Subject: ready-to-fly heavy-lift hexacopter

Hello,

We fit cameras, winches and drop gear to unmanned aircraft for fire services, surveyors and power line crews. We need a heavy-lift hexacopter, delivered ready to fly, that our payloads bolt under. We would take 150 a year.

Payloads weigh up to 12 kg; the heaviest may fly on two battery packs, the rest on four. Take-off mass must stay within 23 kg, and the aircraft with four packs but no payload within 14.5 kg. Opposite rotor axes are 1550 mm apart, to suit our landing boxes. A hover at 23 kg should draw no more than 2450 W at 44.4 V.

Our customers own the packs: six cells, 22.2 V, 16 Ah, 65 x 180 x 74 mm, 1.93 kg, with XT90 plugs. Some run 2 mm wider and 5 mm longer. Payloads use four M4 screws on a 100 mm square, hang up to 250 mm below that face, and plug into an eight-pole, A-coded M12 socket with 12 V, a serial line and video.

One person must be able to pack the aircraft down by hand, without tools, so that its largest piece fits a van shelf 800 mm wide, 800 mm deep and 600 mm high. Crews put it together again in the dark, so a rotor in a place of the wrong sense of rotation must show at a glance. Packs are changed without tools too. It works in rain (IP54), and a touchdown at 1.5 m/s at full mass must leave nothing bent.

We are aiming at EUR 6,000 each without packs. A sheet-metal and machine shop will build it. It has no laminating room, and there is money for forming or moulding tools for five shapes at most.

Regards

**Design reasoning**

## Six rotors on 1550 mm

At 23 kg each rotor lifts 23 x 9.81 / 6 = 38 N in the hover. Neighbouring axes are 775 mm apart, which limits the propeller. A 28 inch one (711 mm) leaves 64 mm between discs. A 30 inch one would leave 13 mm, too little for arms that flex. A 26 inch one would raise the ideal hover power from about 1400 to 1510 W. With 28 inch, the 2450 W limit asks for 57% efficiency from battery to air.

The hover takes about 1.3 N m a rotor. A flat outrunner rated at 1.6 N m, with a peak of 2.5, drives the propeller directly. At 100 rpm a volt it gives 0.095 N m an ampere, so the peak takes 26 A plus losses, well inside a 60 A controller. Torque grows with thrust, so 2.5 N m gives about 38 x 2.5 / 1.3 = 73 N a rotor, 438 N in all, or 1.9 times the weight, on four packs. Arms and hull are sized for 80 N.

## A hull that a press can make

A carbon laminate would be lighter, but the shop can't make it. Two flat plates with tubes clamped between them need no tools, but their open sides would let rain onto the electronics. I choose a closed round shell, 390 mm across, with six tapered stubs drawn out of it: two pressings of 1.2 mm aluminium 5052, butt welded. The seam runs along the stubs' neutral plane, where bending stress is near zero, because welding softens this alloy.

Each arm brings 80 N x (778 - 195) mm = 47 N m to the hull's side. The large hatch for the packs would leave the hull's rim open and soft in torsion. A rolled ring of 0.8 mm sheet, welded between floor and ledge, closes it into a box. I expect about 80 MPa at the stubs' roots; that is to be tested.

## Arms that leave the body by hand

With a hinge 363 mm from the centre, an arm reaches 466 mm further. Folded sideways it would end 590 mm from the centre, far outside an 800 mm shelf; folded down it would reach the ground. So the arms come off.

Each arm has a 34 mm spigot that slides 50 mm into a socket in the stub, and an M46 x 1.5 collar that draws its shoulder home. Thrust bends the joint with 80 x 415 mm = 33 N m. Shoulder and collar carry this; the spigot has 0.12 mm of play, takes the shear and backs them up. Even if the spigot carried all the bending, its seal groove (33.1 mm outside, 27 inside) would see 17 MPa; moulded, this plastic breaks at about 130. The shoulder's root, with preload, notch, creep and fatigue, has still to be worked out before release.

Plug and socket are turned from glass-filled PBT, which keeps its size in the damp; nylon would swell and could seize. A greased O-ring under the collar keeps it from shaking loose. Power and throttle contacts mate as the arm goes home. The socket's half floats 0.3 mm, so contacts carry no arm load.

The key lies to the left on arms of one sense of rotation and to the right on the others. An arm in a place of the wrong sense therefore hangs upside down.

The arm is stock aluminium tube, 40 x 0.8 mm, sawn to 362 mm: 96 g. The same section in carbon would weigh about 55 g and save 0.25 kg over six arms. The price aim decides for aluminium. At the dowel hole near the plug, 80 x 385 mm = 31 N m gives 33 MPa, or about 100 MPa at the hole's edge, against a yield of 276. Swings between nothing and 80 N use 50 / 97 + 50 / 310 = 68% of its fatigue strength.

## Motor and controller in one cup

At 900 a year the cup earns an injection mould, in PC-ABS. The motor sits on a 3 mm aluminium plate. Plastic under screw preload creeps, so four aluminium pillars are bonded into the cup, and plate and bottom cover screw to their ends. The controller lies on the aluminium cover over a thermal pad, which gives its heat a way out. For service the cover comes off with the controller on it, and the motor stays in place.

## Packs under a lid that turns

Four packs lie side by side in a room of 268 x 186 mm. That takes the longest ones, but four of the widest fill it without play: 4 x 67 = 268 mm. They stand on foam, between two stops, under two straps. Screws round the lid would need a tool. Instead the canopy has six rigid hooks and turns 9 degrees into place, over detents, onto a foam gasket. Their uneven spacing lets it go on in only two positions, half a turn apart, and its shape fits in both. It is vacuum formed in ASA, the fourth shape with a tool, after two hull halves and the cup. Hooks and landing gear fittings are sintered nylon, which needs none.

## Legs that spring

A touchdown at 1.5 m/s brings 0.5 x 23 x 1.5² = 26 J, and the weight adds about 13 J as the legs sink 56 mm. Stiff legs would pass this to the hull as a blow. Two bowed arches of 7075 tube, 18 x 10 x 1.5 mm, take it as springs. Each leg yields at about 440 N at its foot. At a sink of 56 mm the four store 0.5 x 4 x 440 x 0.056 = 49 J, but only about half of that lies outside the points where they bear on the belly. The rest depends on the arches bowing between their shoes.

The payload plate hangs on the gear's four studs and has M4 clinch nuts on the 100 mm square.

## Leads, air and aerials

The power board joins the packs in two series pairs, each with a 100 A fuse, and feeds each arm through a 40 A fuse. Leads run between ring and hull side, through windows in the ring, then inside stubs and tubes. A loose coil in each tube lets the cup's cover come down far enough to unplug the controller. A mesh vent in the belly keeps the barometer at outside pressure. The satellite antenna and compass stand on a mast on one stub, clear of the power board and more than 60 mm above that arm's leads.

## Order of building

Hull and ring are welded first, then floor ribs and sockets are bonded in. Panel fittings go in from outside; their nuts, the centre board, power board and avionics go in by the hatch. Landing gear, payload plate, clamps and aerials follow. Arms are built on the bench and plugged in; propellers, packs and canopy come last. In service an arm comes off after five and a quarter turns of its collar.

## The brief, line by line

- Rotor axes at 1550 mm: met, 2 x 775 mm at the propellers.
- Packed size within 800 x 800 x 600 mm: met. With the arms off, the body is about 727 x 651 x 514 mm, and an arm with its propeller turned across it about 711 x 525 mm.
- No tools for arms, canopy and packs: met. Wrong arm visible: met.
- Packs, M4 square and M12 socket: met, except for four of the widest packs, for which the hatch must be widened by the shop's tolerance.
- Payload hanging 250 mm: met. The face is 335 mm up, and about 280 mm at the legs' full sink, less some 4 to 6 mm as the plate bends.
- 14.5 kg with four packs: missed. I estimate 16.45 kg, the price of aluminium. Bought parts take about 3.5 of the 8.7 kg without packs, so the rest, from hull to landing gear, must lose 2 of its 5.2 kg. Whether aluminium allows that, and where, has to be worked out piece by piece, and it may cost stiffness or money.
- 12 kg payload within 23 kg: missed. It leaves 6.6 kg beside four packs and 10.4 kg beside two. At 14.5 kg it would be 23 - 14.5 + 2 x 1.93 = 12.4 kg beside two.
- 2450 W in the hover: to be tested.
- IP54: to be tested. The cups are open round the motors and drain below, so motors and controller plugs must be rated for rain and dust themselves; the parts list doesn't ask for that yet.
- Touchdown at 1.5 m/s: missed. If the shoes, or the payload plate 3 mm below, keep the arches from bowing, the legs sink only 26 mm and store about 23 J of the 32 J that this brings. The shoes must let the arches tilt, and the plate must leave them room to bow; how much has to be worked out. The plate itself is 2 mm thick. At 1.5 mm it would come near its yield with 10.4 kg under it, and just pass it with 12. For 50 g more, 2 mm cuts its stress to (1.5 / 2)² = 56% and its bending to (1.5 / 2)³ = 42%.
- Tools: met, four shapes of five; a bending former for the arches would be the fifth.
- EUR 6,000: not costed. The pressed hull, stock tube and sintered fittings serve it, but parts and shop hours have to be priced before release.

Two more weak spots stay open. The arms should ring at 17 to 23 Hz, and I would like the lowest above 20. Which of stub, joint and tube gives most has to be found, and that piece stiffened. On two packs, 80 N a rotor (480 N) would draw 180 A through one 100 A fuse, so thrust is limited there. A blown fuse would drop the aircraft, so the flight controller reads each pair's current and sets this limit by itself, also when one of two pairs fails in flight. Current grows as thrust to the power of 1.5, so the 90 A that a pair's plugs are rated for leave about 480 x (90 / 180)^(2/3) = 302 N, 1.3 times the full weight; whether this is enough in wind is to be tested, and holds up release until two packs have flown the full mass in wind.

Not yet in the model that follows:

- Freer arches: hold up release until a drop test leaves nothing bent.
- Lighter airframe: holds up release, but not trials with lighter payloads.
- Wider hatch for four of the widest packs: holds up release, but not trials with other packs.
- Motors and controller plugs rated for rain and dust: hold up release, but not trials in dry weather.
- Stiffer arms: wait until the piece that gives most is found.

design.py (build123d, millimetres) builds the pieces and their assembly, and ends with product, the parts list, where each made piece names the folder of its shop programs. Its other words: bodies: what moves as one, the first standing still; joins: how the copies of a body hold; joints: a tree, each at 0 in the pose drawn; after: joints that move first; holds_by: the pair that keeps a setting, or hand, or load; stops: copies that meet at the end of a range; cables: drawn only; order: each copy with the way it comes from, and how far; show: about six seconds of the product at work; comes_out: pulls right out; in_place: wound, tied or threaded where it sits; carries: the load of its use; yearly: how many are made in a year; spec: the ratings, loads, sizes and flows of such a product; turn: leaves its place by turning; drives: what moves each axis; tools: tool points with their payload; balances: it walks, flies, swims or balances. Part 1 of 3:

FILE: design.py
"""Heavy-lift hexacopter, ready to fly: a round monocoque shell, six plug-in arms, 28 inch rotors."""
import functools
import math

from build123d import *


# ---- Layout. Along an arm, sizes run from the middle of the body.
WHEELBASE = 1550
ARMS = range(6)
AXIS_Z, RISE = 382, 3  # the arm axes meet at this height and rise outward by this angle
M3_CLEAR, M4_CLEAR, M5_CLEAR = 3.4, 4.5, 5.5
GLUE_PLAY = 0.1  # on the diameter of a bonded seat
LEAD_IN = 0.5
PIN_D, PIN_HOLE, PIN_LENGTH, PIN_SUNK = 3, 3.03, 5, 0.1  # a dowel, set wet in reamed holes under each bonded joint of an arm, clocks it and backs the bond up

SHELL_WALL = 1.2
BELLY_Z, FLOOR_R, SEAM_LIFT = 350, 162, 0.05
BILGE, WAIST, SHOULDER = (186, 361), (195, 392), (189, 412)  # radius and height
LEDGE_Z, HATCH_R = 434, 156
RING_R, RING_T = 161, 0.8  # a wall from floor to ledge: it closes the hull's rim into a torsion box, which ties the six stubs together
RING_WINDOWS = [*[(60 * k, 387, 40, 42) for k in ARMS], (90, 409, 92, 22), (270, 393, 88, 54)]  # for leads and nuts: bearing, height, width, depth
RING_WINDOW_R = 10
DISH_R, DISH_RAMP, DISH_H = 42, 12, 4  # a step that stiffens the floor
ROOT_BLEND = 20
STUB_D, STUB_END = 46, 350.5
STUB_GAP = 0.5  # between a stub's trimmed end and its socket's shoulder, filled with adhesive; the dowel places the socket
STUB_CONE = [(160, 46, 27.5), (302, 28.6, 23.3)]  # place, half width, half height
STUB_NOSE = [STUB_CONE[-1], (310, 26.8, 23.2), (318, 24.4, 23.1), (326, 23.2, STUB_D / 2), (334, STUB_D / 2, STUB_D / 2)]
SCOOP_R, SCOOP_DEPTH, SCOOP_FROM, SCOOP_FILLET = 54, 3.5, 168, 3  # scoops under the canopy's edge; unlocked, it lifts with 2 N
BUTTON_X, BUTTON_Z, BUTTON_D = 20, 411, 12
LAMP_Z, LAMP_D, LAMP_HOLE = 378, 18.8, 19  # M19 x 1 barrel in the standard 19 mm panel hole
PANEL_PLAY, COAX_HOLE = 0.2, 5
BUTTON_HEAD, LAMP_HEAD = 15, 23
BUTTON_FLAT, LAMP_FLAT = 0.7, 1.4  # depths of the pressed flats that their washers seal on
WASHER_T, WASHER_SQUEEZED = 1.5, 1.1
PORT_X, PAYLOAD_THREAD, VENT_THREAD = 146, 16, 12  # in the belly: the payload's M12 socket, and opposite it the barometer's mesh vent
PAYLOAD_HOLE, PAYLOAD_TAIL, PAYLOAD_CUPS, VENT_TAIL = 16.5, 15, 4, 7

CROWN_Z, DOME_R, CANOPY_Z = 514, 228, 435
CANOPY_WALL, RIM_TRIM = 1.7, 0.3
SHELF_X, SHELF_Z, CHEEK_LEAN, CREASE_R = 113, 454, 35, 4
GASKET_R, GASKET_T, GASKET_SQUEEZED = (163, 167), 4, 2.7  # soft foam with a slip film on top; it pushes with about 60 N
RIM_T, RIM_LAND, RIM_NOTCH = 3, 0.3, 1.5  # a flat ring in the dome, which lies on the gasket and places the clips
# The canopy locks as a bayonet: two hands on its cheeks turn it clockwise with about 5 N m, until it clicks against its stops
CLIPS = [turn + bearing for turn in (0, 180) for bearing in (0, 55, 125)]  # unevenly spaced, so that it goes on only with its shelves at the sides
CLIP_ARC, CLIP_STOP_ARC, CLIP_RAMP_ARC, CLIP_TURN = 8, 1.5, 3.5, 9  # degrees
CLIP_T, CLIP_PLAY, CLIP_BITE, CLIP_FOOT, CLIP_RAMP = 3, 0.4, 3.8, 4, 2.2
DETENT_AT, DETENT_W, DETENT_H = 2, 2.4, 0.4  # a ridge on each foot, which the gasket holds up in a nick of the hatch's edge

# ---- Arm joint: a keyed spigot, drawn onto an O-ring by a collar
SENSE = [1 if k % 2 else -1 for k in ARMS]  # of the rotors; the key lies to the left or the right by it, so no arm goes upright into a socket of the other sense
THREAD_D, THREAD_PITCH, THREAD_L = 46, 1.5, 7.5  # M46 x 1.5
RELIEF_L = 3
JOINT_AT = 363  # where the plug's shoulder meets the socket's mouth
SPIGOT_D, SPIGOT_L, SPIGOT_PLAY = 34, 50, 0.12
SHOULDER_D, SHOULDER_L = 44, 3.5
TENON_FILLET = 1.5  # at the root of the shoulder, which carries the arm's bending into the collar; the tube ends where it begins, placed by its dowel, and adhesive fills the gap
TENON_L, PLUG_BORE, TENON_BORE = 36, 27, 33.5
SEAT_PLAY = 0.3  # of the tenon in raw tube, and of the socket in the welded stub
GLUE_GROOVES, GLUE_GROOVE_W, GLUE_GROOVE_DEPTH = (10, 18), 2, 0.3  # round the tenon
SOCKET_PIN, PLUG_PIN = -20, 30  # from the joint's face
SOCKET_L, SOCKET_SEAT_L, SOCKET_TAIL_D = 66, 54, 33
SEAL_BORE, SEAL_CORD, SEAL_SEAT_D, SEAL_SEAT_L = 33, 2, 39, 1.6  # O-ring 33 x 2
SEAL_GROOVE_D, SEAL_GROOVE_L = 33.1, 2.5  # keeps it on the unplugged arm
KEY_W, KEY_L, KEY_AT, KEY_R, KEYWAY_PLAY = 5, 20, 39, 15.5, 0.15  # parallel key DIN 6885 A 5 x 5 x 20
LOCK_BORE, LOCK_CORD, SKIRT_D = 44, 1.5, 46.6  # greased O-ring 44 x 1.5 in the thread's relief: squeezed 10% by the collar's skirt, it keeps the collar from shaking loose
INSERT_D, INSERT_L, PIN_L, SIGNAL_PIN_L = 28, 12, 9, 7
POWER_PINS, SIGNAL_PINS = [(-2, 7), (-2, -7)], [(x, y) for x in (5, 8) for y in (0, -3, 3)]  # plus first; off centre, so that they mate one way only
INSERT_LUG_W, INSERT_LUG_L, INSERT_LUG_R = 3, 4, 15.1  # clocks each insert to the arm's key
INSERT_FLOAT, INSERT_NOSE_D, SOCKET_LIP = 0.3, 24, 2  # the socket's insert floats behind a lip, so that the spigot carries the arm and the contacts don't
CIRCLIP_T, CIRCLIP_GROOVE_D, CIRCLIP_GROOVE_L = 1.2, 29.4, 1.3  # DIN 472 28 x 1.2
COLLAR_D, COLLAR_L, COLLAR_BACK, COLLAR_BORE = 49.6, 18, 11, 40.5
FLUTES, FLUTE_D, FLUTE_DEPTH = 24, 5, 0.7
TUBE_D, TUBE_WALL = 40, 0.8

DRAFT = 0.6
CUP_SIDE = [(43, -26), (48, -21), (50.4, -11), (51, 0), (50.5, 16), (49.4, 28), (48.4, 33)]  # radius and height
CUP_FOOT, CUP_RIM = CUP_SIDE[0][1], CUP_SIDE[-1][1]
CUP_MOUTH_R, CUP_HATCH_R, CUP_FLOOR_T, CUP_FLOOR_R = 46.9, 38.3, 3, 6.5
NECK = [(-88, 22, 22), (-79, 22.9, 22.3), (-70, 23.7, 22.5), (-61, 24, 22.6), (-52, 24, 22.6), (-43, 24, 22.6), (-34, 24, 22.6)]  # place, half width, half height; less flare keeps the wall even
NECK_BLEND = 2
TUBE_STOP, WAY_W, WAY_H, WAY_Z = 48.7, 26, 13, -4
NECK_RIBS, NECK_RIB_W, NECK_PIN = 6, 2, NECK[2]  # parallel ribs in the drafted bore keep the cup square on the tube
BUNG_T, BUNG_AT, BUNG_GRIP = 3, 52, 0.4
COLUMN_X, COLUMN_Y, COLUMN_D, COLUMN_RIB = 28, 21, 9.4, 2.4
PILLAR_D, PILLAR_HEAD_D, PILLAR_THREAD_L = 6, 8, 8  # bonded in each column: plate and cover screw to its ends, so no plastic is under preload
WEB_Z, WEB_T, WEB_R = 6, 3, 46.4  # the motor plate
WEB_HOLE, WEB_WINDOW, WEB_SPOKE = 22, (23.5, 40), 9
COVER_R, COVER_T, DRAIN_D, DRAIN_X = 40, 1.5, 3, -32
NAV_X, NAV_D, NAV_STEM = 24, 18, 6
ESC_SIZE, ESC_PAD_T = (39, 67, 19), 0.5
ESC_PLUG_L, ESC_IN_Z, ESC_OUT_Y, ESC_OUT_Z, PHASE_PITCH = 8, 15, 9.5, 3.5, 3.5  # its two plugs
AWG10, AWG14, PHASE, SIGNAL, WIRE, COAX = 5, 3.5, 3, 2, 1.2, 1.8  # outside diameters of the leads

# ---- Motor, 8108 class, from its base
MOTOR_D, MOTOR_H, MOTOR_PCD = 87, 29, 36
SLOTS, POLES, SPOKES = 36, 42, 6
YOKE_R, TOOTH_R, CORE_Z, CORE_H, AIR_GAP = 31, 40.5, 10, 8, 0.4
FLUX_RING_T, FLUX_RING_Z, FLUX_RING_LAP = 1.3, (6, 21), 2  # the steel behind the magnets, lapped over the bell's rim
BEARING_BORE, BEARING_D, BEARING_W, BEARING_Z = 15, 24, 5, (2.5, 16)  # 6802
MOTOR_Z = WEB_Z + WEB_T

# ---- Propeller 28 x 8.4 inch. Rows: radius, leading edge, trailing edge, blade angle, thickness
BLADE = [(4, 15, -15, 0, 7.4), (24, 15, -15, 0, 7.4), (45, 15.5, -16, 6, 7), (70, 19, -25, 16, 6), (98, 21, -35, 17, 5.2), (125, 22, -42, 15, 4.8),
         (155, 22, -40, 12.5, 4.4), (200, 21.5, -33, 10, 3.8), (250, 20.5, -26, 8, 3.2), (300, 18.5, -18.5, 6.5, 2.5), (332, 16, -13.5, 6, 2),
         (347, 11, -11.3, 5.5, 1.6), (355.5, 1, -10, 5.5, 1.2)]
HUB_D, HUB_T, PROP_PCD, PILOT_D, PILOT_L = 32, 8, 20, 10, 3
PLATE_D, PLATE_T, BOSS_D, BOSS_H, PLATE_BORE = 31, 2, 11, 5, 5
PROP_Z = MOTOR_Z + MOTOR_H + HUB_T / 2  # the trailing edge clears the tube by 11, the tip by 21
MOTOR_AT = (WHEELBASE / 2 + PROP_Z * math.sin(math.radians(RISE))) / math.cos(math.radians(RISE))
TUBE_FROM = JOINT_AT + SHOULDER_L + TENON_FILLET
TUBE_L = MOTOR_AT - TUBE_STOP - TUBE_FROM

SKID_X, SKID_D, SKID_WALL, SKID_L = 315, 10, 1, 495
ARCH_Y, ARCH_W, ARCH_T, ARCH_WALL, ARCH_CORNER = 75, 18, 10, 1.5, 3
KNEE_ANGLE, KNEE_R, BOW_R = 27, 80, 325
TEE_D, TEE_BACK, TEE_FRONT, TEE_H, TEE_FLOOR, TEE_WALL, TEE_PLAY = 15, 12, 28, 28, 8, 1.8, 0.2
LUG_W, LUG_L, LUG_Z, SLIT = 9, 8, 10, 1.2
CAP_L, CAP_END = 18, 3
STUD_X, STUD_Y, STUD_L, WAVE_T = 88, 60, 40, 0.5
SLEEVE_D, SLEEVE_WALL = 8, 1  # through each shoe, so that the wing nut clamps only metal
SHOE_L, SHOE_EAR, SHOE_WALL, SHOE_FLOOR = 24, 7, 2, 3
SHOE_H = ARCH_T + SHOE_FLOOR
BELLY_PLATE, BELLY_T = (206, 172), 2
PAYLOAD_PITCH, CLINCH_HOLE = 100, 5.4  # the payload's mount: four M4 clinch nuts on a 100 mm square
SKID_Z, ARCH_Z = TEE_D / 2, BELLY_Z - ARCH_T / 2
KNEE = math.radians(KNEE_ANGLE)
ARCH_FLAT = SKID_X - KNEE_R * math.sin(KNEE) - BOW_R * (1 - math.sin(KNEE))
ARCH_DROP = ARCH_Z - SKID_Z - TEE_FLOOR
ARCH_FOOT = ARCH_DROP - KNEE_R * (1 - math.cos(KNEE)) - BOW_R * math.cos(KNEE)

# ---- Stub clamps, mast and aerials
CLAMP_AT, CLAMP_W, CLAMP_GAP, CLAMP_PLAY = 243, 22, 1.5, 0.03
BAND_A, BAND_B, BAND_END_R, BAND_FILLET = 40.5, 29, 23, 3.2  # half width and height of the band, a three-centre oval
BAND_GROOVE_W, BAND_GROOVE_DEPTH, BAND_GROOVE_FROM, BAND_GROOVE_R = 8, 0.8, 34, 8  # over the plain caps; it runs out at that angle, with that radius
EAR_Y, EAR_T, CLAMP_SCREW_Y = 52, 6, 47
AERIAL_Y, AERIAL_SEAT, AERIAL_PAD_W = 23, 32, 14
MAST_SEAT, MAST_PAD_W, SEAT_STOCK = 38, 22, 1
SMA_D, SMA_PITCH, SMA_L, SMA_HEX, SMA_HEX_H = 6.35, 0.706, 6, 11, 7  # SMA, 1/4-36 UNS
MAST_D, MAST_WAIST_D, MAST_H, MAST_BORE = 20, 17, 37, 10  # the bore passes the plugs of the dome's leads
MAST_END_D, MAST_END_PLAY, MAST_FOOT_L, MAST_HEAD_L = 14, 0.05, 11, 16  # plain spigots, so that the leads aren't twisted
MAST_FLAT, MAST_SCREW_Z, MAST_SCREW_L = 6.2, -5.5, 5  # a flat on each spigot sets the compass's heading
GNSS_D, GNSS_H, GNSS_BRIM = 102, 32, 13
ROD_AERIAL, WHIP_AERIAL = (14, 9, 264), (9, 8, 66)  # diameter at the root and at the tip, length
MAST_ARM, ROD_ARMS = 0, (2, 4)

# ---- Inside the body
FLOOR_Z = BELLY_Z + SHELL_WALL
RIB_L, RIB_W, RIB_H, RIB_SCREW_X, RIB_SLOT_W, RIB_SLOTS = 286, 10, 10, (-115, 0, 115), 6, (8, 79)
FINGER_X, FINGER_W, STUD_HEAD_HOLE = 97, 10, 10.5
POST_Y, POST_D, POST_FOOT_D, POST_FOOT_T = 146, 9, 18, 2
BOARD_R, BOARD_HALF_W, BOARD_T = 155, 137, 2
BOARD_Z = FLOOR_Z + RIB_H
BOARD_TOP = BOARD_Z + BOARD_T
WINDOW_SIZE, WINDOW_R, WINDOW_PITCH = (54, 104), 10, 62
PAD_SIZE, PAD_HOLE = (256, 21, 5), 10.5
PACK_SIZE, PACK_R, PACK_LEAD_Z = (65, 180, 74), 6, 56
PACK_Z = BOARD_TOP + PAD_SIZE[2]
PACK_ROOM = (4 * (PACK_SIZE[0] + 2), PACK_SIZE[1] + 6)  # packs are sold up to 2 wider and 5 longer than their size
STOP_SIZE, STOP_TAB_W, STOP_TAB_X, STOP_PLAY = (236, 20, 5), 20, 62, 0.5
STOP_Y = PACK_ROOM[1] / 2
STRAP_Y, STRAP_W, STRAP_T, STRAP_NOTCH = 40, 20, 1.2, 24
BAY_OUTLINE = [(100, 98.5), (100, 118), (54, 146), (-54, 146), (-100, 118), (-100, 98.5)]  # of the power board and of the avionics deck
BAY_POSTS = [(95, 104), (49, 138), (-49, 138), (-95, 104)]
PDB_LIFT, PDB_T, PDB_HOLE, DECK_LIFT, DECK_T = 6, 2, 3.2, 20, 1.5
PDB_TOP = BOARD_TOP + PDB_LIFT + PDB_T
DECK_TOP = BOARD_TOP + DECK_LIFT + DECK_T
XT90 = dict(size=(21, 10), pitch=11, pin=5, hole=5.3, socket=15, plug=15, nose=11)
XT60 = dict(size=(16, 8.2), pitch=7.2, pin=4.2, hole=4.5, socket=12, plug=12, nose=8)
PACK_PLUGS = [(-78, 111, 180), (-30, 111, 180), (30, 111, 0), (78, 111, 0)]  # place and turn; plus is the pin at -x
ARM_PLUGS = {1: 35, 0: 21, 5: 7, 4: -7, 3: -21, 2: -35}  # arm: x
ARM_PLUG_Y = 135
FC_SIZE, FC_AT, DAMPER_T = (82, 44, 16), (0, -121), 5
GNSS_RX_SIZE, GNSS_RX_AT = (34, 22, 12), (68, -112)
RADIO_SIZE, RADIO_AT = (60, 40, 16), (0, -119)
RC_SIZE, RC_AT = (40, 26, 10), (62, -113)
BEC_SIZE, BEC_AT = (44, 26, 12), (-63, -113)

UP = (Align.CENTER, Align.CENTER, Align.MIN)
DOWN = (Align.CENTER, Align.CENTER, Align.MAX)
FLIP = Rot(180, 0, 0)


# ---------------------------------------------------------------- places
def arm(k):
    """The frame of arm k: x runs out along it."""
    return Rot(0, 0, 60 * k) * Pos(0, 0, AXIS_Z) * Rot(0, -RISE, 0)


def along(k, place):
    """A frame on arm k whose z runs out along it, and whose x points down."""
    return arm(k) * Pos(place, 0, 0) * Rot(0, 90, 0)


def keyed(k, z=0):
    """The frame of arm k's joint, turned so that x points to its key."""
    return along(k, JOINT_AT + z) * Rot(0, 0, 90 * SENSE[k])


def pod(k, z=0):
    return arm(k) * Pos(MOTOR_AT, 0, z)


def rotor(k, z):
    return pod(k, z) * Rot(0, 0, 90)


def clamp(k):
    return arm(k) * Pos(CLAMP_AT, 0, 0)


def plumb(y, z):
    """A seat on a clamp, turned back by the arm's rise so that mast and aerials stand plumb."""
    return Pos(0, y, z) * Rot(0, RISE, 0)


def circle_of(d, count=4, start=45):
    return [(d / 2 * math.cos(math.radians(start + 360 * n / count)), d / 2 * math.sin(math.radians(start + 360 * n / count))) for n in range(count)]


def corners(x, y):
    return [(x, y), (-x, y), (-x, -y), (x, -y)]


def dome_radius(z, inset=0):
    return math.sqrt((DOME_R - inset) ** 2 - (z - CROWN_Z + DOME_R) ** 2)


def stub_section(place):
    (u0, a0, b0), (u1, a1, b1) = STUB_CONE
    t = (place - u0) / (u1 - u0)
    return a0 + (a1 - a0) * t, b0 + (b1 - b0) * t


# ---------------------------------------------------------------- forms that several pieces share
def turned(profile):
    """A closed outline of (radius, z) points, revolved about z."""
    with BuildPart() as body:
        with BuildSketch(Plane.XZ):
            with BuildLine():
                Polyline(*profile, close=True)
            make_face()
        revolve(axis=Axis.Z)
    return body.part


def ring(bore, outside, z0, z1):
    return turned([(bore / 2, z0), (outside / 2, z0), (outside / 2, z1), (bore / 2, z1)])


def oval_loft(rows, inset=0):
    """A body along x through ellipses (x, half width, half height)."""
    with BuildPart() as body:
        for x, a, b in rows:
            with BuildSketch(Plane.YZ.offset(x)):
                Ellipse(a - inset, b - inset)
        loft()
    return body.part


@functools.cache
def hull_side(inset):
    """The hull's side from the floor's edge up to the ledge, as radius and height."""
    points = [(FLOOR_R, BELLY_Z + inset), (BILGE[0] - 0.7 * inset, BILGE[1] + 0.7 * inset), (WAIST[0] - inset, WAIST[1]),
              (SHOULDER[0] - 0.9 * inset, SHOULDER[1] - 0.45 * inset), (dome_radius(LEDGE_Z - inset, inset), LEDGE_Z - inset)]
    ways = [(1, 0), (0.66, 0.75), (0, 1), (-0.5, 0.87), (-0.66, 0.75)]
    return Edge.make_spline([Vector(p) for p in points], [Vector(w).normalized() for w in ways], scale=False)


def panel(x, z, depth):
    """The frame of a fitting's flat on the near face of the hull; z points out of it."""
    side = hull_side(0)
    t = min((n / 400 for n in range(401)), key=lambda t: abs((side @ t).Y - z))
    spot, way = side @ t, side % t
    return Rot(0, 0, math.degrees(math.asin(x / spot.X))) * Location(Plane((0, -spot.X, spot.Y), x_dir=(1, 0, 0), z_dir=(0, -way.Y, -way.X))) * Pos(0, 0, -depth)


BUTTONS = [panel(side * BUTTON_X, BUTTON_Z, BUTTON_FLAT) for side in (-1, 1)]
LAMP = panel(0, LAMP_Z, LAMP_FLAT)
BUTTON_HEADS, LAMP_FACE = [place * Pos(0, 0, WASHER_SQUEEZED) for place in BUTTONS], LAMP * Pos(0, 0, WASHER_SQUEEZED)
STUDS, PAYLOAD_NUTS = corners(STUD_X, STUD_Y), corners(PAYLOAD_PITCH / 2, PAYLOAD_PITCH / 2)
COLUMNS = corners(COLUMN_X, COLUMN_Y)
MAST = clamp(MAST_ARM) * plumb(0, MAST_SEAT)
WHIPS = [clamp(MAST_ARM) * plumb(side * AERIAL_Y, -AERIAL_SEAT) * FLIP for side in (-1, 1)]
RODS = [clamp(k) * plumb(AERIAL_Y, -AERIAL_SEAT) * FLIP for k in ROD_ARMS]
COAX_DEPTH = 22  # from a seat on a clamp into the stub
PAYLOAD, VENT = (Pos(side * PORT_X, 0, BELLY_Z) * FLIP for side in (-1, 1))


@functools.cache
def hull_form(inset, reach=STUB_END):
    """The hull with its six stubs, as a solid; with an inset, the room inside it."""
    with BuildPart() as stub:
        add(oval_loft(STUB_CONE, inset))
        add(oval_loft(STUB_NOSE, inset))
        with Locations(Plane.YZ.offset(STUB_NOSE[-1][0])):
            Cylinder(STUB_D / 2 - inset, reach - STUB_NOSE[-1][0], align=UP)
    with BuildPart() as scoop:
        Cylinder(SCOOP_R + inset, WAIST[0] - SCOOP_FROM, align=UP)
        fillet(scoop.edges().sort_by(Axis.Z)[0], SCOOP_FILLET + inset)
    side, floor = hull_side(inset), BELLY_Z + inset
    with BuildPart() as hull:
        with BuildSketch(Plane.XZ.rotated((0, 0, 30))):
            with BuildLine():
                add(side)
                Polyline(side @ 1, (0, LEDGE_Z - inset), (0, floor + DISH_H), (DISH_R, floor + DISH_H), (DISH_R + DISH_RAMP, floor), side @ 0)
            make_face()
        revolve(axis=Axis.Z)
        for k in ARMS:
            add(arm(k) * stub.part)
        roots = [edge for edge in hull.edges() if edge.geom_type == GeomType.BSPLINE
                 and all(FLOOR_R < math.hypot(p.X, p.Y) < WAIST[0] + 1 and BELLY_Z + 6 < p.Z < LEDGE_Z - 6 for p in edge.positions([0, 0.25, 0.5, 0.75, 1]))]
        fillet(roots, ROOT_BLEND + inset)
        for turn in (0, 180):
            add(Rot(0, 0, turn) * Pos(0, inset - SCOOP_FROM, LEDGE_Z - SCOOP_DEPTH + SCOOP_R) * Rot(90, 0, 0) * scoop.part, mode=Mode.SUBTRACT)
        for place, head in ((LAMP, LAMP_HEAD), *((place, BUTTON_HEAD) for place in BUTTONS)):
            with Locations(place * Pos(0, 0, -inset)):
                Box(2.4 * head, head + 14, 2, align=UP, mode=Mode.SUBTRACT)
    return hull.part


def canopy_form(inset, base_z):
    """The dome with its two side shelves, as a solid from base_z up."""
    edge, lean = (dome_radius(base_z, inset), base_z), math.radians(CHEEK_LEAN)
    crease, over = (SHELF_X - inset * math.tan(math.pi / 4 - lean / 2), SHELF_Z - inset), CROWN_Z + 10
    top = (crease[0] - (over - crease[1]) * math.tan(lean), over)
    with BuildPart() as dome:
        with BuildSketch(Plane.XZ):
            with BuildLine():
                Polyline(edge, (0, base_z), (0, CROWN_Z - inset))
                RadiusArc((0, CROWN_Z - inset), edge, DOME_R - inset)
            make_face()
        revolve(axis=Axis.Z)
        with BuildSketch(Plane.XZ):
            with BuildLine():
                FilletPolyline((WAIST[0], crease[1]), crease, top, radius=CREASE_R + inset)
                Polyline(top, (WAIST[0], over), (WAIST[0], crease[1]))
            make_face()
            mirror(about=Plane.YZ)
        extrude(amount=WAIST[0], both=True, mode=Mode.SUBTRACT)
    return dome.part


# ---------------------------------------------------------------- body
SHELL_HOLES = [  # frame at the mouth with z pointing out, diameter, depth
    (LAMP, LAMP_HOLE, 8),
    (PAYLOAD, PAYLOAD_HOLE, 8),
    (VENT, VENT_THREAD + PANEL_PLAY, 8),
    *[(Pos(x, y, BELLY_Z) * FLIP, M5_CLEAR, 8) for x, y in STUDS],
    *[(place, COAX_HOLE, COAX_DEPTH) for place in (*WHIPS, *RODS)],
    *[(arm(k) * Pos(JOINT_AT + SOCKET_PIN, 0, -STUB_D / 2) * FLIP, PIN_HOLE, 4) for k in ARMS],
]
SHELL_TOP_HOLES = [*[(place, BUTTON_D + PANEL_PLAY, 8) for place in BUTTONS], (MAST, MAST_BORE, COAX_DEPTH)]
RING_H, RIM_Z = LEDGE_Z - BELLY_Z - 2 * SHELL_WALL, LEDGE_Z + GASKET_SQUEEZED
RIM_R = round(dome_radius(RIM_Z + RIM_LAND, CANOPY_WALL) - GLUE_PLAY, 1)
CLIP_SPAN = CLIP_ARC + CLIP_STOP_ARC


def chord(angle, radius):
    return 2 * radius * math.sin(math.radians(angle / 2))


def above_seam(lift=0):
    """The room above the hull's seam, which has six facets, each through the axis of a stub."""
    with BuildPart() as room:
        with Locations((0, 0, BELLY_Z)):
            Box(3 * STUB_END, 3 * STUB_END, 2 * (LEDGE_Z - BELLY_Z), align=UP)
        for k in ARMS:
            split(bisect_by=Plane(arm(k)).offset(SEAM_LIFT + lift))
    return room.part


def hatch_outline():
    """The hatch, with room for the packs' corners, and for each clip a way in and a nick for its detent."""
    reach, way_in = HATCH_R + CLIP_BITE + CLIP_PLAY, CLIP_TURN + CLIP_STOP_ARC + CLIP_PLAY
    with BuildSketch() as outline:
        Circle(HATCH_R)
        RectangleRounded(*PACK_ROOM, PACK_R)
        with Locations(*[Rot(0, 0, bearing + (CLIP_ARC + way_in) / 2) for bearing in CLIPS]):
            RectangleRounded(2 * reach, chord(way_in, HATCH_R), 2)
        with Locations(*[Rot(0, 0, bearing + DETENT_AT) for bearing in CLIPS]):
            SlotOverall(2 * reach, DETENT_W)
    return outline.sketch


def shell_half(side, holes):
    with BuildPart() as half:
        add(hull_form(0))
        add(hull_form(SHELL_WALL), mode=Mode.SUBTRACT)
        add(above_seam(), mode=side)
        add([place * Pos(0, 0, -depth) * Solid.make_cylinder(d / 2, depth + 5) for place, d, depth in holes], mode=Mode.SUBTRACT)
    return half.part


def make_shell():
    with BuildPart() as shell:
        add(shell_half(Mode.SUBTRACT, SHELL_HOLES))
    return shell.part


def make_shell_top():
    with BuildPart() as top:
        add(shell_half(Mode.INTERSECT, SHELL_TOP_HOLES))
        extrude(Plane.XY.offset(LEDGE_Z) * hatch_outline(), amount=2 * SHELL_WALL, both=True, mode=Mode.SUBTRACT)
    return top.part


def make_hull_ring():
    with BuildPart() as wall:
        add(ring(2 * RING_R, 2 * (RING_R + RING_T), 0, RING_H))
        for bearing, z, width, depth in RING_WINDOWS:
            with BuildSketch(Plane.YZ.rotated((0, 0, bearing))):
                with Locations((0, z - FLOOR_Z)):
                    RectangleRounded(width, depth, RING_WINDOW_R)
            extrude(amount=2 * RING_R, mode=Mode.SUBTRACT)
    return wall.part


def make_canopy():
    with BuildPart() as canopy:
        add(canopy_form(0, CANOPY_Z))
        add(canopy_form(CANOPY_WALL, CANOPY_Z - 5), mode=Mode.SUBTRACT)
        Cylinder(dome_radius(CANOPY_Z) - RIM_TRIM, 2 * CROWN_Z + 2, mode=Mode.INTERSECT)
    return canopy.part


def make_gasket():
    with BuildPart() as gasket:
        with BuildSketch():
            Circle(GASKET_R[1])
            Circle(GASKET_R[0], mode=Mode.SUBTRACT)
        extrude(amount=GASKET_T)
    return gasket.part


def canopy_rim_outline():
    with BuildSketch() as outline:
        Circle(RIM_R)
        Circle(RING_R, mode=Mode.SUBTRACT)
        with Locations(*[Rot(0, 0, bearing + CLIP_STOP_ARC / 2) for bearing in CLIPS]):
            Rectangle(2 * (RING_R + RIM_NOTCH), chord(CLIP_SPAN, RING_R + RIM_NOTCH) + 2 * GLUE_PLAY, mode=Mode.SUBTRACT)
    return outline.sketch


def make_canopy_rim():
    with BuildPart() as rim:
        extrude(canopy_rim_outline(), amount=RIM_T)
        chamfer(rim.faces().sort_by(Axis.Z)[-1].outer_wire().edges(), RIM_T - RIM_LAND)
    return rim.part


def make_clip():
    """A rigid bayonet hook, bonded to the dome in a notch of the rim; z = 0 is the ledge. A 13 degree ramp draws its foot under the hatch's edge."""
    stem, toe, head, land = HATCH_R - CLIP_PLAY, HATCH_R + CLIP_BITE, RING_R + RIM_NOTCH - GLUE_PLAY, GASKET_SQUEEZED
    dome, sole = DOME_R - CANOPY_WALL - GLUE_PLAY, -SHELL_WALL - CLIP_FOOT
    low, high = ((r, CROWN_Z - DOME_R + math.sqrt(dome ** 2 - r ** 2) - LEDGE_Z) for r in (head, stem))
    with BuildPart() as clip:
        with BuildSketch(Plane.XZ.rotated((0, 0, -CLIP_ARC / 2))):
            with BuildLine():
                Polyline(high, (stem - CLIP_T, high[1]), (stem - CLIP_T, sole), (toe - LEAD_IN, sole), (toe, sole + LEAD_IN), (toe, -SHELL_WALL), (stem, -SHELL_WALL),
                         (stem, land), (head, land), low)
                RadiusArc(low, high, -dome)
            make_face()
        revolve(axis=Axis.Z, revolution_arc=CLIP_SPAN)
        with BuildSketch(Plane.XZ.rotated((0, 0, CLIP_ARC / 2))):
            Polygon((stem, -SHELL_WALL), (toe - 2 * LEAD_IN, -SHELL_WALL), (toe - 2 * LEAD_IN, land), (stem, land), align=None)
        revolve(axis=Axis.Z, revolution_arc=CLIP_STOP_ARC)
        with BuildSketch(Plane.YZ.offset(stem - 1)):
            start, run = -chord(CLIP_ARC, toe) / 2, chord(CLIP_RAMP_ARC, toe)
            Polygon((start, -SHELL_WALL - CLIP_RAMP), (start + run, -SHELL_WALL), (start, -SHELL_WALL), align=None)
        ramp = extrude(amount=2 * CLIP_BITE, mode=Mode.PRIVATE)
        add(ramp - ring(2 * (stem - CLIP_T), 2 * stem, sole, 0), mode=Mode.SUBTRACT)
        with BuildSketch(Plane.YZ.rotated((0, 0, DETENT_AT)).offset(stem - 1)):
            Polygon((-DETENT_W / 2, -SHELL_WALL), (DETENT_W / 2, -SHELL_WALL), (DETENT_W / 6, DETENT_H - SHELL_WALL), (-DETENT_W / 6, DETENT_H - SHELL_WALL), align=None)
        extrude(amount=CLIP_BITE)
    return clip.part


RIB_SLOT_X, RIB_SLOT_L = sum(RIB_SLOTS) / 2, RIB_SLOTS[1] - RIB_SLOTS[0]


def rib_outline():
    with BuildSketch() as outline:
        SlotOverall(RIB_L, RIB_W)
        reach = ARCH_Y + ARCH_W / 2 - STUD_Y
        with Locations((-FINGER_X, reach / 2), (FINGER_X, reach / 2)):
            RectangleRounded(FINGER_W, reach, 2)
        fillet([v for v in outline.vertices() if abs(v.Y - RIB_W / 2) < 0.01 and abs(v.X) < FINGER_X + FINGER_W], RIB_H / 2)
    return outline.sketch


def make_rib():
    """Bonded to the floor, where the gear's studs place it. It carries the centre board, and its two fingers back the floor where an arch bears."""
    with BuildPart() as rib:
        extrude(rib_outline(), amount=RIB_H)
        with BuildSketch():
            with Locations((-RIB_SLOT_X, 0), (RIB_SLOT_X, 0)):
                SlotOverall(RIB_SLOT_L, RIB_SLOT_W)
            with Locations((-STUD_X, 0), (STUD_X, 0)):
                Circle(5 / 2)
            with Locations(*[(x, 0) for x in RIB_SCREW_X]):
                Circle(4 / 2)
        extrude(amount=RIB_H, mode=Mode.SUBTRACT)
    return rib.part


POST_OUTSIDE = [(POST_D / 2 - LEAD_IN, RIB_H), (POST_D / 2, RIB_H - LEAD_IN), (POST_D / 2, POST_FOOT_T + 1), (POST_D / 2 + 1, POST_FOOT_T),
                (POST_FOOT_D / 2, POST_FOOT_T), (POST_FOOT_D / 2, 0)]


def make_post():
    with BuildPart() as post:
        add(turned([(0, RIB_H), *POST_OUTSIDE, (0, 0)]))
        Cylinder(4 / 2, RIB_H, align=UP, mode=Mode.SUBTRACT)
    return post.part


BOARD_SCREWS = [*[(x, side * STUD_Y) for side in (-1, 1) for x in RIB_SCREW_X], (0, -POST_Y), (0, POST_Y)]
DECK_POSTS = [(-x, -y) for x, y in BAY_POSTS]
STRAP_X = PACK_ROOM[0] / 2


def centre_board_outline():
    with BuildSketch() as outline:
        Circle(BOARD_R)
        Rectangle(2 * BOARD_HALF_W, 2 * BOARD_R + 2, mode=Mode.INTERSECT)
        with GridLocations(WINDOW_PITCH, 0, 4, 1):
            RectangleRounded(*WINDOW_SIZE, WINDOW_R, mode=Mode.SUBTRACT)
        with Locations(*corners(BOARD_HALF_W, STRAP_Y)):
            RectangleRounded(2 * (BOARD_HALF_W - STRAP_X), STRAP_NOTCH, 1, mode=Mode.SUBTRACT)
        with Locations(*STUDS):
            Circle(STUD_HEAD_HOLE / 2, mode=Mode.SUBTRACT)
        with Locations(*corners(STOP_TAB_X, STOP_Y + STOP_SIZE[2] / 2)):
            Rectangle(STOP_TAB_W + STOP_PLAY, STOP_SIZE[2] + STOP_PLAY, mode=Mode.SUBTRACT)
        with Locations(*BOARD_SCREWS):
            Circle(M4_CLEAR / 2, mode=Mode.SUBTRACT)
        with Locations(*BAY_POSTS, *DECK_POSTS):
            Circle(M3_CLEAR / 2, mode=Mode.SUBTRACT)
    return outline.sketch


def make_centre_board():
    with BuildPart() as board:
        extrude(centre_board_outline(), amount=BOARD_T)
    return board.part


def make_pack_stop():
    """Stands on the centre board by two tabs, and keeps the packs off the boards in a hard landing."""
    with BuildPart() as stop:
        with BuildSketch() as outline:
            Rectangle(*STOP_SIZE[:2], align=(Align.CENTER, Align.MIN))
            fillet(outline.vertices().group_by(Axis.Y)[-1], 6)
            with Locations((-STOP_TAB_X, 0), (STOP_TAB_X, 0)):
                Rectangle(STOP_TAB_W, 2 * BOARD_T)
        extrude(amount=STOP_SIZE[2])
    return stop.part


def bay_outline(hole):
    with BuildSketch() as outline:
        Polygon(*BAY_OUTLINE, align=None)
        fillet(outline.vertices(), 3)
        with Locations(*BAY_POSTS):
            Circle(hole / 2, mode=Mode.SUBTRACT)
    return outline.sketch


def make_deck():
    with BuildPart() as deck:
        extrude(bay_outline(M3_CLEAR), amount=DECK_T)
    return deck.part


PACK_SOCKETS = [Pos(x, y, 0) * Rot(0, 0, turn) for x, y, turn in PACK_PLUGS]
ARM_SOCKETS = {k: Pos(x, ARM_PLUG_Y, 0) * Rot(0, 0, 90) for k, x in ARM_PLUGS.items()}


def poles(place, kind, z=0):
    """Where the plus and the minus contact of an XT connector lie."""
    return [(place * Pos(side * kind["pitch"] / 2, 0, z)).position for side in (-1, 1)]


def make_power_board():
    with BuildPart() as board:
        extrude(bay_outline(PDB_HOLE), amount=PDB_T)
        for kind, places in ((XT90, PACK_SOCKETS), (XT60, ARM_SOCKETS.values())):
            with Locations(*[spot for place in places for spot in poles(place, kind)]):
                Cylinder(kind["hole"] / 2, PDB_T, align=UP, mode=Mode.SUBTRACT)
    return board.part


def make_battery_pad():
    with BuildPart() as pad:
        with BuildSketch():
            RectangleRounded(*PAD_SIZE[:2], 4)
            with Locations(*[(x, 0) for x in (*RIB_SCREW_X, -STUD_X, STUD_X)]):
                Circle(PAD_HOLE / 2, mode=Mode.SUBTRACT)
        extrude(amount=PAD_SIZE[2])
    return pad.part


def make_damper():
    with BuildPart() as damper:
        with BuildSketch():
            RectangleRounded(FC_SIZE[0] - 4, FC_SIZE[1] - 4, 4)
            RectangleRounded(FC_SIZE[0] - 28, FC_SIZE[1] - 24, 4, mode=Mode.SUBTRACT)
        extrude(amount=DAMPER_T)
    return damper.part


# ---------------------------------------------------------------- arm joint; z runs outward from the joint's face
SOCKET_D, STUB_FACE = STUB_D - 2 * SHELL_WALL - SEAT_PLAY, STUB_END + STUB_GAP - JOINT_AT
THREAD_MINOR = THREAD_D - 1.08 * THREAD_PITCH
THREAD_ROOT = THREAD_D - 1.4 * THREAD_PITCH
SOCKET_OUTSIDE = [(THREAD_D / 2 - 1, 0), (THREAD_D / 2, -1), (THREAD_D / 2, -THREAD_L), (THREAD_ROOT / 2, -THREAD_L), (THREAD_ROOT / 2, -THREAD_L - RELIEF_L),
                  (THREAD_D / 2, -THREAD_L - RELIEF_L), (THREAD_D / 2, STUB_FACE), (SOCKET_D / 2, STUB_FACE), (SOCKET_D / 2, -SOCKET_SEAT_L + 1),
                  (SOCKET_D / 2 - 1, -SOCKET_SEAT_L), (SOCKET_TAIL_D / 2, -SOCKET_SEAT_L), (SOCKET_TAIL_D / 2, -SOCKET_L + LEAD_IN), (SOCKET_TAIL_D / 2 - LEAD_IN, -SOCKET_L)]
SOCKET_FLOOR, LIP_R = -SPIGOT_L - 0.5, INSERT_NOSE_D / 2 + INSERT_FLOAT
SOCKET_BORE = [(SEAL_SEAT_D / 2, 0), (SEAL_SEAT_D / 2, -SEAL_SEAT_L), (SPIGOT_D / 2 + 0.3, -SEAL_SEAT_L), (SPIGOT_D / 2, -SEAL_SEAT_L - 0.3), (SPIGOT_D / 2, SOCKET_FLOOR), (LIP_R, SOCKET_FLOOR)]
SOCKET_TAIL_BORE = [(INSERT_D / 2 + LEAD_IN, -SOCKET_L), (INSERT_D / 2, LEAD_IN - SOCKET_L), (INSERT_D / 2, SOCKET_FLOOR - SOCKET_LIP), (LIP_R, SOCKET_FLOOR - SOCKET_LIP)]
INSERT_BACK = SOCKET_FLOOR - INSERT_L
SOCKET_NOTCH, PLUG_NOTCH = (INSERT_LUG_W + 2 * INSERT_FLOAT, INSERT_BACK + INSERT_LUG_L + INSERT_FLOAT), (INSERT_LUG_W + GLUE_PLAY, INSERT_LUG_L - SPIGOT_L)  # width, end
KEY = Pos(KEY_R, 0, -KEY_AT) * Rot(0, 90, 0)


def open_slot(floor, mouth, width, end):
    """A slot along z with a round end, cut from +x down to its floor."""
    with BuildPart() as slot:
        with BuildSketch(Plane.YZ.offset(floor)):
            with Locations((0, mouth)):
                SlotCenterToCenter(2 * (end - mouth), width, rotation=90)
        extrude(amount=SPIGOT_D)
    return slot.part


def make_socket():
    """Its dowel hole goes through both walls, since the key may lie to either side; adhesive fills the upper one."""
    with BuildPart() as socket:
        add(turned([*SOCKET_OUTSIDE, *SOCKET_TAIL_BORE, *reversed(SOCKET_BORE)]))
        add(ring(INSERT_D - 1, CIRCLIP_GROOVE_D, INSERT_BACK - CIRCLIP_GROOVE_L, INSERT_BACK), mode=Mode.SUBTRACT)
        with BuildSketch(Plane(KEY)):
            SlotOverall(KEY_L + GLUE_PLAY, KEY_W + GLUE_PLAY)
        extrude(amount=2 * KEY_W, mode=Mode.SUBTRACT)
        add(open_slot(INSERT_D / 2 - 1, -SOCKET_L, *SOCKET_NOTCH), mode=Mode.SUBTRACT)
        with Locations((0, 0, SOCKET_PIN)):
            Cylinder(PIN_HOLE / 2, STUB_D, rotation=(90, 0, 0), mode=Mode.SUBTRACT)
    return socket.part


def make_key():
    with BuildPart() as key:
        with BuildSketch():
            SlotOverall(KEY_L, KEY_W)
        extrude(amount=KEY_W)
        chamfer(key.faces().sort_by(Axis.Z)[0].edges() + key.faces().sort_by(Axis.Z)[-1].edges(), 0.3)
    return key.part


SPIGOT_R, TENON_R, PLUG_END = (SPIGOT_D - SPIGOT_PLAY) / 2, (TUBE_D - 2 * TUBE_WALL - SEAT_PLAY) / 2, SHOULDER_L + TENON_L
PLUG_SPIGOT = [(SPIGOT_R - 1, -SPIGOT_L), (SPIGOT_R, -SPIGOT_L + 1), (SPIGOT_R, 0), (SHOULDER_D / 2, 0)]
PLUG_TENON = [(TENON_R - LEAD_IN, PLUG_END), (TENON_R, PLUG_END - LEAD_IN), (TENON_R, SHOULDER_L), (SHOULDER_D / 2, SHOULDER_L)]
PLUG_NOSE_BORE = [(INSERT_D / 2 + LEAD_IN, -SPIGOT_L), (INSERT_D / 2, -SPIGOT_L + LEAD_IN), (INSERT_D / 2, INSERT_L - SPIGOT_L), (PLUG_BORE / 2, INSERT_L - SPIGOT_L)]
PLUG_TAIL_BORE = [(TENON_BORE / 2 + LEAD_IN, PLUG_END), (TENON_BORE / 2, PLUG_END - LEAD_IN), (TENON_BORE / 2, SHOULDER_L + 6), (PLUG_BORE / 2, SHOULDER_L + 2)]
KEYWAY_END, KEYWAY_FLOOR = -KEY_AT + (KEY_L - KEY_W) / 2 + 1, KEY_R - 0.3


def make_plug():
    with BuildPart() as plug:
        add(turned([*PLUG_SPIGOT, *reversed(PLUG_TENON), *PLUG_TAIL_BORE, *reversed(PLUG_NOSE_BORE)]))
        fillet(plug.edges().filter_by(GeomType.CIRCLE).filter_by_position(Axis.Z, SHOULDER_L - 0.1, SHOULDER_L + 0.1).sort_by(SortBy.RADIUS)[0], TENON_FILLET)
        add(ring(SEAL_GROOVE_D, SPIGOT_D, -SEAL_GROOVE_L, 0), mode=Mode.SUBTRACT)
        add([ring(2 * (TENON_R - GLUE_GROOVE_DEPTH), TUBE_D, z, z + GLUE_GROOVE_W) for z in GLUE_GROOVES], mode=Mode.SUBTRACT)
        add(open_slot(KEYWAY_FLOOR, -SPIGOT_L, KEY_W + KEYWAY_PLAY, KEYWAY_END), mode=Mode.SUBTRACT)
        add(open_slot(INSERT_D / 2 - 1, -SPIGOT_L, *PLUG_NOTCH), mode=Mode.SUBTRACT)
        with Locations((0, 0, PLUG_PIN)):
            Cylinder(PIN_HOLE / 2, TUBE_D, rotation=(90, 0, 0), mode=Mode.SUBTRACT)
    return plug.part


COLLAR_FRONT, SKIRT_R = COLLAR_L - COLLAR_BACK, SKIRT_D / 2
COLLAR_OUTSIDE = [(COLLAR_D / 2 - LEAD_IN, -COLLAR_BACK), (COLLAR_D / 2, LEAD_IN - COLLAR_BACK), (COLLAR_D / 2, COLLAR_FRONT - 1.5), (COLLAR_D / 2 - 1.5, COLLAR_FRONT)]
COLLAR_INSIDE = [(SKIRT_R + 0.4, -COLLAR_BACK), (SKIRT_R, 1 - COLLAR_BACK), (SKIRT_R, -THREAD_L), (THREAD_D / 2, -THREAD_L), (THREAD_D / 2, SHOULDER_L - RELIEF_L), (SKIRT_R, SHOULDER_L - RELIEF_L),
                 (SKIRT_R, SHOULDER_L), (COLLAR_BORE / 2 + 0.3, SHOULDER_L), (COLLAR_BORE / 2, SHOULDER_L + 0.3), (COLLAR_BORE / 2, COLLAR_FRONT)]
FLUTE_CIRCLE = COLLAR_D + FLUTE_D - 2 * FLUTE_DEPTH


def make_collar():
    with BuildPart() as collar:
        add(turned([*COLLAR_OUTSIDE, *reversed(COLLAR_INSIDE)]))
        with PolarLocations(FLUTE_CIRCLE / 2, FLUTES):
            Cylinder(FLUTE_D / 2, 2 * COLLAR_L, mode=Mode.SUBTRACT)
    return collar.part


TUBE_PINS = [Pos(TUBE_D / 2, 0, place - TUBE_FROM) * Rot(0, 90, 0) for place in (JOINT_AT + PLUG_PIN, MOTOR_AT + NECK_PIN[0])]  # drilled in line, in one jig


def make_tube():
    with BuildPart() as tube:
        with BuildSketch():
            Circle(TUBE_D / 2)
            Circle(TUBE_D / 2 - TUBE_WALL, mode=Mode.SUBTRACT)
        extrude(amount=TUBE_L)
        with Locations(*TUBE_PINS):
            Cylinder(PIN_HOLE / 2, PIN_LENGTH, mode=Mode.SUBTRACT)
    return tube.part


def make_contact_insert(male):
    """Half of the arm connector; it mates at z = 0. The two 4 mm power contacts enter first, and lead the six signal contacts into their funnels."""
    r = (INSERT_D - GLUE_PLAY) / 2 if male else INSERT_D / 2 - INSERT_FLOAT
    with BuildPart() as insert:
        Cylinder(r, INSERT_L, align=UP)
        chamfer(insert.edges().filter_by(GeomType.CIRCLE), 0.3)
        if not male:
            add(ring(INSERT_NOSE_D, INSERT_D, 0, SOCKET_LIP + GLUE_PLAY), mode=Mode.SUBTRACT)
        with Locations((INSERT_LUG_R, 0, 0 if male else INSERT_L - INSERT_LUG_L)):
            Box(2, INSERT_LUG_W, INSERT_LUG_L, align=(Align.MAX, Align.CENTER, Align.MIN))
        for spots, d, length in ((POWER_PINS, 4, PIN_L), (SIGNAL_PINS, 1, SIGNAL_PIN_L)):
            with Locations(*spots):
                if male:
                    add(turned([(0, 0), (d / 2, 0), (d / 2, d / 4 - length), (d / 4, -length), (0, -length)]))
                else:
                    add(turned([(0, 0), (d / 2 + LEAD_IN, 0), (d / 2 + 0.02, LEAD_IN), (d / 2 + 0.02, length), (0, length)]), mode=Mode.SUBTRACT)
            with Locations(*[(x, y, INSERT_L) for x, y in spots]):
                Cylinder(d / 2 + 0.3, 4, align=UP)  # solder cups
    return insert.part


def make_insert_circlip():
    r = CIRCLIP_GROOVE_D / 2
    with BuildPart() as circlip:
        with BuildSketch():
            Circle(r)
            with Locations((-0.6, 0)):
                Circle(r - 2.3, mode=Mode.SUBTRACT)
            with Locations((-11, -4.7), (-11, 4.7)):
                Circle(2)
                Circle(1, mode=Mode.SUBTRACT)
            Rectangle(2 * r, 5.4, align=(Align.MAX, Align.CENTER), mode=Mode.SUBTRACT)
        extrude(amount=-CIRCLIP_T)
    return circlip.part


def make_o_ring(bore, cord):
    with BuildPart() as o_ring:
        Torus((bore + cord) / 2, cord / 2)
    return o_ring.part


ARM_LEADS = [(AWG14, "red", -7), (SIGNAL, "white", 0), (AWG14, "black", 7)]  # at the tube's outer end: diameter, colour, place

def make_bung():
    """Shuts the tube's outer end against rain from the cup, and is the leads' grommet."""
    with BuildPart() as bung:
        with BuildSketch():
            Circle((TUBE_D + BUNG_GRIP) / 2 - TUBE_WALL)
            for d, _, y in ARM_LEADS:
                with Locations((-WAY_Z, y)):
                    Circle(d / 2, mode=Mode.SUBTRACT)
        extrude(amount=BUNG_T)
    return bung.part


# ---------------------------------------------------------------- motor cup
CUP_FLOOR, COVER_SEAT = CUP_FOOT + CUP_FLOOR_T, CUP_FOOT + COVER_T
PILLAR_L, PILLAR_HEAD_L = WEB_Z - COVER_SEAT, CUP_FLOOR - COVER_SEAT
PILLAR_OUTSIDE = [(PILLAR_D / 2 - 0.3, PILLAR_L), (PILLAR_D / 2, PILLAR_L - 0.3), (PILLAR_D / 2, PILLAR_HEAD_L), (PILLAR_HEAD_D / 2, PILLAR_HEAD_L)]
NECK_PIN_MOUTH = Pos(NECK_PIN[0], 0, -NECK_PIN[2]) * FLIP


@functools.cache
def cup_room():
    """The inside of the cup, with draft toward the mouth, less the four ribbed columns that carry the motor plate."""
    slope, seat = math.tan(math.radians(DRAFT)), COVER_SEAT
    with BuildPart() as room:
        with BuildSketch(Plane.XZ) as section:
            with BuildLine():
                Polyline((CUP_MOUTH_R, CUP_RIM), (CUP_MOUTH_R - slope * (CUP_RIM - CUP_FLOOR), CUP_FLOOR), (CUP_HATCH_R, CUP_FLOOR), (CUP_HATCH_R, seat),
                         (COVER_R + 0.2, seat), (COVER_R + 0.2, CUP_FOOT), (0, CUP_FOOT), (0, CUP_RIM), close=True)
            make_face()
            fillet(section.vertices().group_by(Axis.X)[-2], CUP_FLOOR_R)
        revolve(axis=Axis.Z)
        for x, y in COLUMNS:
            with BuildSketch(Plane.XY.offset(CUP_FLOOR)):
                with Locations(Pos(x, y) * Rot(0, 0, math.degrees(math.atan2(y, x)))):
                    Rectangle(16, COLUMN_RIB, align=(Align.MIN, Align.CENTER))
            extrude(amount=WEB_Z - CUP_FLOOR, taper=DRAFT, mode=Mode.SUBTRACT)
            with Locations((x, y, CUP_FLOOR)):
                Cone(COLUMN_D / 2, COLUMN_D / 2 - slope * (WEB_Z - CUP_FLOOR), WEB_Z - CUP_FLOOR, align=UP, mode=Mode.SUBTRACT)
    return room.part


def pillar_room():
    """The bore of a column, with draft toward the cover, and the recess for its pillar's head."""
    narrow, head = (PILLAR_D + GLUE_PLAY) / 2, PILLAR_HEAD_D / 2 + 0.2
    wide = narrow + (WEB_Z - CUP_FLOOR) * math.tan(math.radians(DRAFT))
    return turned([(0, COVER_SEAT), (head, COVER_SEAT), (head, CUP_FLOOR), (wide, CUP_FLOOR), (narrow, WEB_Z), (0, WEB_Z)])


@functools.cache
def cup_bore():
    """The tube's seat in the neck, and the way for the leads under the motor plate."""
    mouth, bore = -NECK[0][0], (TUBE_D + GLUE_PLAY) / 2
    narrow, wide = (bore + GLUE_PLAY + (place - TUBE_STOP) * math.tan(math.radians(DRAFT)) for place in (COVER_R, mouth))
    with BuildPart() as core:
        add(Rot(0, -90, 0) * turned([(0, COVER_R), (narrow, COVER_R), (wide, mouth - LEAD_IN), (wide + 0.3, mouth), (0, mouth)]))
        with BuildSketch(Plane.YZ):
            with PolarLocations(bore, NECK_RIBS):
                Rectangle(NECK_RIB_W, NECK_RIB_W, align=(Align.MIN, Align.CENTER))
        extrude(amount=2 - mouth, mode=Mode.SUBTRACT)
        Cylinder(TUBE_STOP, 2 * TUBE_D, mode=Mode.SUBTRACT)  # the seat's end follows the cup's wall
        with BuildSketch(Plane.YZ.offset(-TUBE_STOP)):
            with Locations((0, WAY_Z)):
                SlotOverall(WAY_W, WAY_H)
        extrude(amount=TUBE_STOP - COVER_R - 2, taper=2 * DRAFT)
    return core.part


def cup_moulding():
    with BuildPart() as cup:
        with BuildSketch(Plane.XZ):
            with BuildLine():
                Spline(*CUP_SIDE)
                Polyline(CUP_SIDE[-1], (0, CUP_RIM), (0, CUP_FOOT), CUP_SIDE[0])
            make_face()
        revolve(axis=Axis.Z)
        add(oval_loft(NECK))
        fillet(cup.edges(Select.NEW), NECK_BLEND)
        add(cup_room(), mode=Mode.SUBTRACT)
        add(cup_bore(), mode=Mode.SUBTRACT)
        with Locations(*COLUMNS):
            add(pillar_room(), mode=Mode.SUBTRACT)
    return cup.part


def make_cup():
    with BuildPart() as cup:
        add(cup_moulding())
        with Locations(NECK_PIN_MOUTH):
            Cylinder(PIN_HOLE / 2, 2 * PIN_LENGTH, mode=Mode.SUBTRACT)
    return cup.part


def make_pillar():
    with BuildPart() as pillar:
        add(turned([(2.5 / 2, PILLAR_L), *PILLAR_OUTSIDE, (PILLAR_HEAD_D / 2, 0), (2.5 / 2, 0)]))
        with Locations((0, 0, 0), (0, 0, PILLAR_L)):
            Cylinder(3 / 2, 2 * PILLAR_THREAD_L, mode=Mode.SUBTRACT)  # tapped M3
    return pillar.part


def motor_plate_outline():
    with BuildSketch() as windows:
        Circle(WEB_WINDOW[1])
        Circle(WEB_WINDOW[0], mode=Mode.SUBTRACT)
        for x, y in COLUMNS[:2]:
            Rectangle(2 * WEB_R, WEB_SPOKE, rotation=math.degrees(math.atan2(y, x)), mode=Mode.SUBTRACT)
        fillet(windows.vertices(), 3)
    with BuildSketch() as outline:
        Circle(WEB_R)
        Circle(WEB_HOLE / 2, mode=Mode.SUBTRACT)
        add(windows.sketch, mode=Mode.SUBTRACT)
        with Locations(*circle_of(MOTOR_PCD)):
            Circle(M4_CLEAR / 2, mode=Mode.SUBTRACT)
        with Locations(*COLUMNS):
            Circle(M3_CLEAR / 2, mode=Mode.SUBTRACT)
    return outline.sketch


def make_motor_plate():
    with BuildPart() as plate:
        extrude(motor_plate_outline(), amount=WEB_T)
    return plate.part


def make_cup_cover():
    with BuildPart() as cover:
        with BuildSketch():
            Circle(COVER_R)
            with Locations(*COLUMNS):
                Circle(M3_CLEAR / 2, mode=Mode.SUBTRACT)
            with Locations((NAV_X, 0)):
                Circle((NAV_STEM + PANEL_PLAY) / 2, mode=Mode.SUBTRACT)
            with Locations((DRAIN_X, 0)):
                Circle(DRAIN_D / 2, mode=Mode.SUBTRACT)  # drain
        extrude(amount=COVER_T)
    return cover.part


def make_thermal_pad():
    with BuildPart() as pad:
        with BuildSketch():
            RectangleRounded(ESC_SIZE[0] - 2, ESC_SIZE[1] - 2, 4)
        extrude(amount=ESC_PAD_T)
    return pad.part


def make_nav_lamp():
    with BuildPart() as lamp:
        Cylinder(NAV_D / 2, 3, align=DOWN)
        fillet(lamp.edges().sort_by(Axis.Z)[0], 2.5)
        Cylinder(NAV_STEM / 2, 3, align=UP)
    return lamp.part


# ---------------------------------------------------------------- motor and propeller
def make_motor_base():
    top, seat = BEARING_Z[1] + BEARING_W, BEARING_D / 2
    with BuildPart() as base:
        add(turned([(seat, 0), (23, 0), (23, 3), (14.5, 3), (14.5, top), (seat, top), (seat, BEARING_Z[1]), (seat - 1, BEARING_Z[1]),
                    (seat - 1, BEARING_Z[0] + BEARING_W), (seat, BEARING_Z[0] + BEARING_W)]))
        add(ring(2 * YOKE_R - 4, 2 * YOKE_R, CORE_Z, CORE_Z + CORE_H))
        with BuildSketch(Plane.XY.offset(CORE_Z + 1)):
            with PolarLocations(22, SPOKES):
                Rectangle(16, 3)
        extrude(amount=CORE_H - 2)
        with Locations(*circle_of(MOTOR_PCD)):
            Cylinder(4, 8, align=UP)
            Cylinder(4 / 2, 8, align=UP, mode=Mode.SUBTRACT)
    return base.part


def make_motor_core():
    with BuildPart() as core:
        with BuildSketch():
            Circle(YOKE_R + 2)
            with PolarLocations((YOKE_R + TOOTH_R) / 2, SLOTS):
                Rectangle(TOOTH_R - YOKE_R - 1, 2.4)
            with PolarLocations(TOOTH_R - 0.5, SLOTS):
                Rectangle(0.8, 5.4)
            Circle(YOKE_R, mode=Mode.SUBTRACT)
        extrude(amount=CORE_H)
    return core.part


def make_motor_winding():
    with BuildPart() as coil:
        with BuildSketch(Plane.YZ.offset(YOKE_R + 2.2)):
            with Locations((0, CORE_H / 2)):
                SlotOverall(CORE_H + 6, 5.4, rotation=90)
                Rectangle(2.4, CORE_H, mode=Mode.SUBTRACT)
        extrude(amount=TOOTH_R - YOKE_R - 3.3)
    with BuildPart() as winding:
        add(ring(2 * YOKE_R + 6, 2 * YOKE_R + 10, -4, -2))  # the links between the coils
        with PolarLocations(0, SLOTS):
            add(coil.part)
    return winding.part


def make_motor_bell():
    r, shaft, hub_z = MOTOR_D / 2, BEARING_BORE / 2, BEARING_Z[1] + BEARING_W
    seat, step = r - FLUX_RING_T, FLUX_RING_Z[1]
    with BuildPart() as bell:
        add(turned([(seat - 1, step - FLUX_RING_LAP), (seat, step - FLUX_RING_LAP), (seat, step), (r, step),
                    (r, MOTOR_H - 4), (r - 1.5, MOTOR_H - 2.5), (HUB_D / 2, MOTOR_H), (PILOT_D / 2, MOTOR_H), (PILOT_D / 2, MOTOR_H + PILOT_L),
                    (0, MOTOR_H + PILOT_L), (0, hub_z), (shaft - 2, hub_z), (shaft - 2, 0.5), (shaft, 0.5), (shaft, BEARING_Z[0] - 1.1), (shaft - 0.35, BEARING_Z[0] - 1.1),
                    (shaft - 0.35, BEARING_Z[0]), (shaft, BEARING_Z[0]), (shaft, hub_z), (shaft + 1.3, hub_z), (shaft + 1.3, hub_z + 0.7), (HUB_D / 2, hub_z + 0.7),
                    (HUB_D / 2 + 2, MOTOR_H - 3), (seat - 1, MOTOR_H - 5)]))
        with BuildSketch(Plane.XY.offset(hub_z)) as windows:
            Circle(r - 3)
            Circle(HUB_D / 2 + 4, mode=Mode.SUBTRACT)
            with PolarLocations(0, SPOKES // 2):
                Rectangle(MOTOR_D, 10, mode=Mode.SUBTRACT)
            fillet(windows.vertices(), 2.5)
        extrude(amount=MOTOR_H, mode=Mode.SUBTRACT)
        with Locations(*[(x, y, MOTOR_H) for x, y in circle_of(PROP_PCD)]):
            Cylinder(3 / 2, 7, align=DOWN, mode=Mode.SUBTRACT)
    return bell.part


def make_flux_ring():
    """Closes the field behind the N42SH magnets, which are drawn as part of it"""
    with BuildPart() as flux_ring:
        add(ring(MOTOR_D - 2 * FLUX_RING_T, MOTOR_D, *FLUX_RING_Z))
        with BuildSketch(Plane.XY.offset(CORE_Z - 0.5)):
            with PolarLocations(TOOTH_R + AIR_GAP, POLES):
                Rectangle(1.6, 4.8, align=(Align.MIN, Align.CENTER))  # magnets
        extrude(amount=CORE_H + 1)
    return flux_ring.part
